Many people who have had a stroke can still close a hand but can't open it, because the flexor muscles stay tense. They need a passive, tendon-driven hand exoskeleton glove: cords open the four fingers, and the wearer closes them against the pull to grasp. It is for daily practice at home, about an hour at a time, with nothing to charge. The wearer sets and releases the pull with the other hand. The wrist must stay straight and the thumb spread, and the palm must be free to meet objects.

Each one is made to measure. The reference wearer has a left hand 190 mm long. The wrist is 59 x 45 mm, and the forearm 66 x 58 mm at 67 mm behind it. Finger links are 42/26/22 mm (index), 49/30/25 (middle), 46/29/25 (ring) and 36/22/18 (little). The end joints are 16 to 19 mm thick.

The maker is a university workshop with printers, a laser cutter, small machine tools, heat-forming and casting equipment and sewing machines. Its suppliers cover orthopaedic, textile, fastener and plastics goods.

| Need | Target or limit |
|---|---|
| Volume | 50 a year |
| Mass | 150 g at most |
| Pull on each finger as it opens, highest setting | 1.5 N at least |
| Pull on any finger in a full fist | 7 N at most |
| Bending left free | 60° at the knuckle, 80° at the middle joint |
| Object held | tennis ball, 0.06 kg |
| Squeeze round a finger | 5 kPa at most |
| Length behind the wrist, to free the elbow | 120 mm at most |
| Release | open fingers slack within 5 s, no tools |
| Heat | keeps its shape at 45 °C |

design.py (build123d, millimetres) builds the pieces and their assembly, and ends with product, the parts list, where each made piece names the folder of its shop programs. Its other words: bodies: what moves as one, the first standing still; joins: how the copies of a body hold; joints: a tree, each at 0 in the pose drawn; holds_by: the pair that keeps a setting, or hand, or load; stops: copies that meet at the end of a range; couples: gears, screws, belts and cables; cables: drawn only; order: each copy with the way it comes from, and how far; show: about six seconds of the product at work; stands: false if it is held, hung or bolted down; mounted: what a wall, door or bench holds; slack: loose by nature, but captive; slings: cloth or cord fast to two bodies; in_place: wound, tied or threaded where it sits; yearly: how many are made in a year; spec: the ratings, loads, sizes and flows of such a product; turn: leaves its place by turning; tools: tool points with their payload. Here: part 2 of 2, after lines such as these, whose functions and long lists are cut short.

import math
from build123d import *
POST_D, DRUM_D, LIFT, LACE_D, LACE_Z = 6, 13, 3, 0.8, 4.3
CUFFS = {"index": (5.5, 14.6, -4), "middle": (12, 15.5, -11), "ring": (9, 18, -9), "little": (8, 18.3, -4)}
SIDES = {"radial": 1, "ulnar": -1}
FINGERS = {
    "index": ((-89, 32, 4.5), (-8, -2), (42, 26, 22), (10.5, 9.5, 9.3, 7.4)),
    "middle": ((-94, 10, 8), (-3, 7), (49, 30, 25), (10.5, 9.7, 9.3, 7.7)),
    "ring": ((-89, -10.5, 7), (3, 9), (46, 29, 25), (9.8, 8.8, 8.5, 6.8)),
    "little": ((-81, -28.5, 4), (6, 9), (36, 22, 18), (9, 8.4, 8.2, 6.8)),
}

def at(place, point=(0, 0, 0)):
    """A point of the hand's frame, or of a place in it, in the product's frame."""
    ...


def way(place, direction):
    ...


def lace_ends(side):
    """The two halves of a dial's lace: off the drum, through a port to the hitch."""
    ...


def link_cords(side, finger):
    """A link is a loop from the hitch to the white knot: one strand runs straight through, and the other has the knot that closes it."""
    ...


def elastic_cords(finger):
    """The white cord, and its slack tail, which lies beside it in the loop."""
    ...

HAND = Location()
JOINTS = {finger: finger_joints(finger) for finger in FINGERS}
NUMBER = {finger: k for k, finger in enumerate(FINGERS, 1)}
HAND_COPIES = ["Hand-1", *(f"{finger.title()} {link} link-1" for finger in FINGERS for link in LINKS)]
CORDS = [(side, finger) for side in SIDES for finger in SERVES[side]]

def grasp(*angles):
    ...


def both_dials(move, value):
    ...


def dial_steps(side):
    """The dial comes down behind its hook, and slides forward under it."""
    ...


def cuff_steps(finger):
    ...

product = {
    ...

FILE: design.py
    # No electrics. Each dial takes up 43 of lace a turn and 1.2 a click; 0.09 N m holds the 12 N of two fingers in a wound fist.
    # The white cords take all the stretch, over their whole run from the white knot to the far end of the cuff's loop: 70 to 90 as drawn.
    # An open finger has 1.8 to 2 N as drawn, 2.4 N at half a turn and 2.7 to 3 N fully wound; half closed, 3.9 to 4.1 N at half a turn.
    # The wrap slides in its guide with a friction of about 0.2, so that in a grasp the cord ahead of it carries 1.4 times the pull behind.
    # With that, a fist, which draws 73 to 85, puts 4.2 to 4.5 N on a cuff as drawn (146 to 161% of stretch), and fully wound
    # 6.3 N on the index (258%), 6 N on the middle (246%), 5.3 N on the ring (207%) and 5.4 N on the little finger (213%).
    # The laces come knotted in the dials; the other cords are tied at the fitting. A white cord is drawn through its loop with a threader,
    # knotted beside the hood and pulled home, and is renewed in the same way.
    "cables": [
        *[end for side in SIDES for end in lace_ends(side)],
        *[strand for side, finger in CORDS for strand in link_cords(side, finger)],
        *[run for finger in FINGERS for run in elastic_cords(finger)],
    ],
    "order": [
        {"put": ["Shell-1"]},
        *[step for side in SIDES for step in dial_steps(side)],
        {"put": ["Hand liner-1"], "from": way(HAND, (0, 0, -1)), "travel": 70},
        {"put": ["Forearm liner-1"], "from": way(HAND, (1, 0, 0)), "travel": 110},
        {"put": ["Radial hook pad-1", "Ulnar hook pad-1"], "from": way(HAND, (0, 0, 1)), "travel": 30},
        {"put": HAND_COPIES, "from": way(HAND, (-0.8, -0.1, -0.6)), "travel": 120},
        {"put": ["Forearm-1"], "from": way(HAND, (1, 0, 0)), "travel": 130},
        # The straps are threaded through their slots and sewn beforehand, and closed here
        {"put": ["Wrist strap-1", "Palm strap-1", "Thumb strap-1"], "in_place": "threaded"},
        *[step for finger in FINGERS for step in cuff_steps(finger)],
        {"put": ["Hitch-1", "Hitch-2", *(f"{name} knot-{n}" for name in ("Link", "Elastic", "Cuff") for n in NUMBER.values())], "in_place": "tied"},
    ],
    "show": [
        {"move": grasp(30, 45, 12), "seconds": 0.8},
        {"move": {**grasp(0, 0, 0), **both_dials("turn", -180)}, "seconds": 1.5},
        {"move": grasp(55, 55, 15), "seconds": 1},
        {"move": grasp(0, 0, 0), "seconds": 1},
        {"move": both_dials("slide", LIFT), "seconds": 0.4},
        {"move": {**grasp(30, 45, 12), **both_dials("turn", 0)}, "seconds": 1},
        {"move": both_dials("slide", 0), "seconds": 0.4},
    ],
    "stands": False,
    "mounted": ["Forearm-1"],  # nothing is bolted down: it is worn
    # It has no gripper and no rated load: the wearer's fingers hold the object, a tennis ball at most
    "tools": [{"on": "Index cuff-1", "at": at(JOINTS["index"][2], (CUFFS["index"][1], 0, 0)), "payload_kg": 0.06}],
    "spec": {
        "grams": 125,
        "loads": [{"joint": f"{side} dial.turn", "newton_metres": 0.3} for side in SIDES],
    },
}
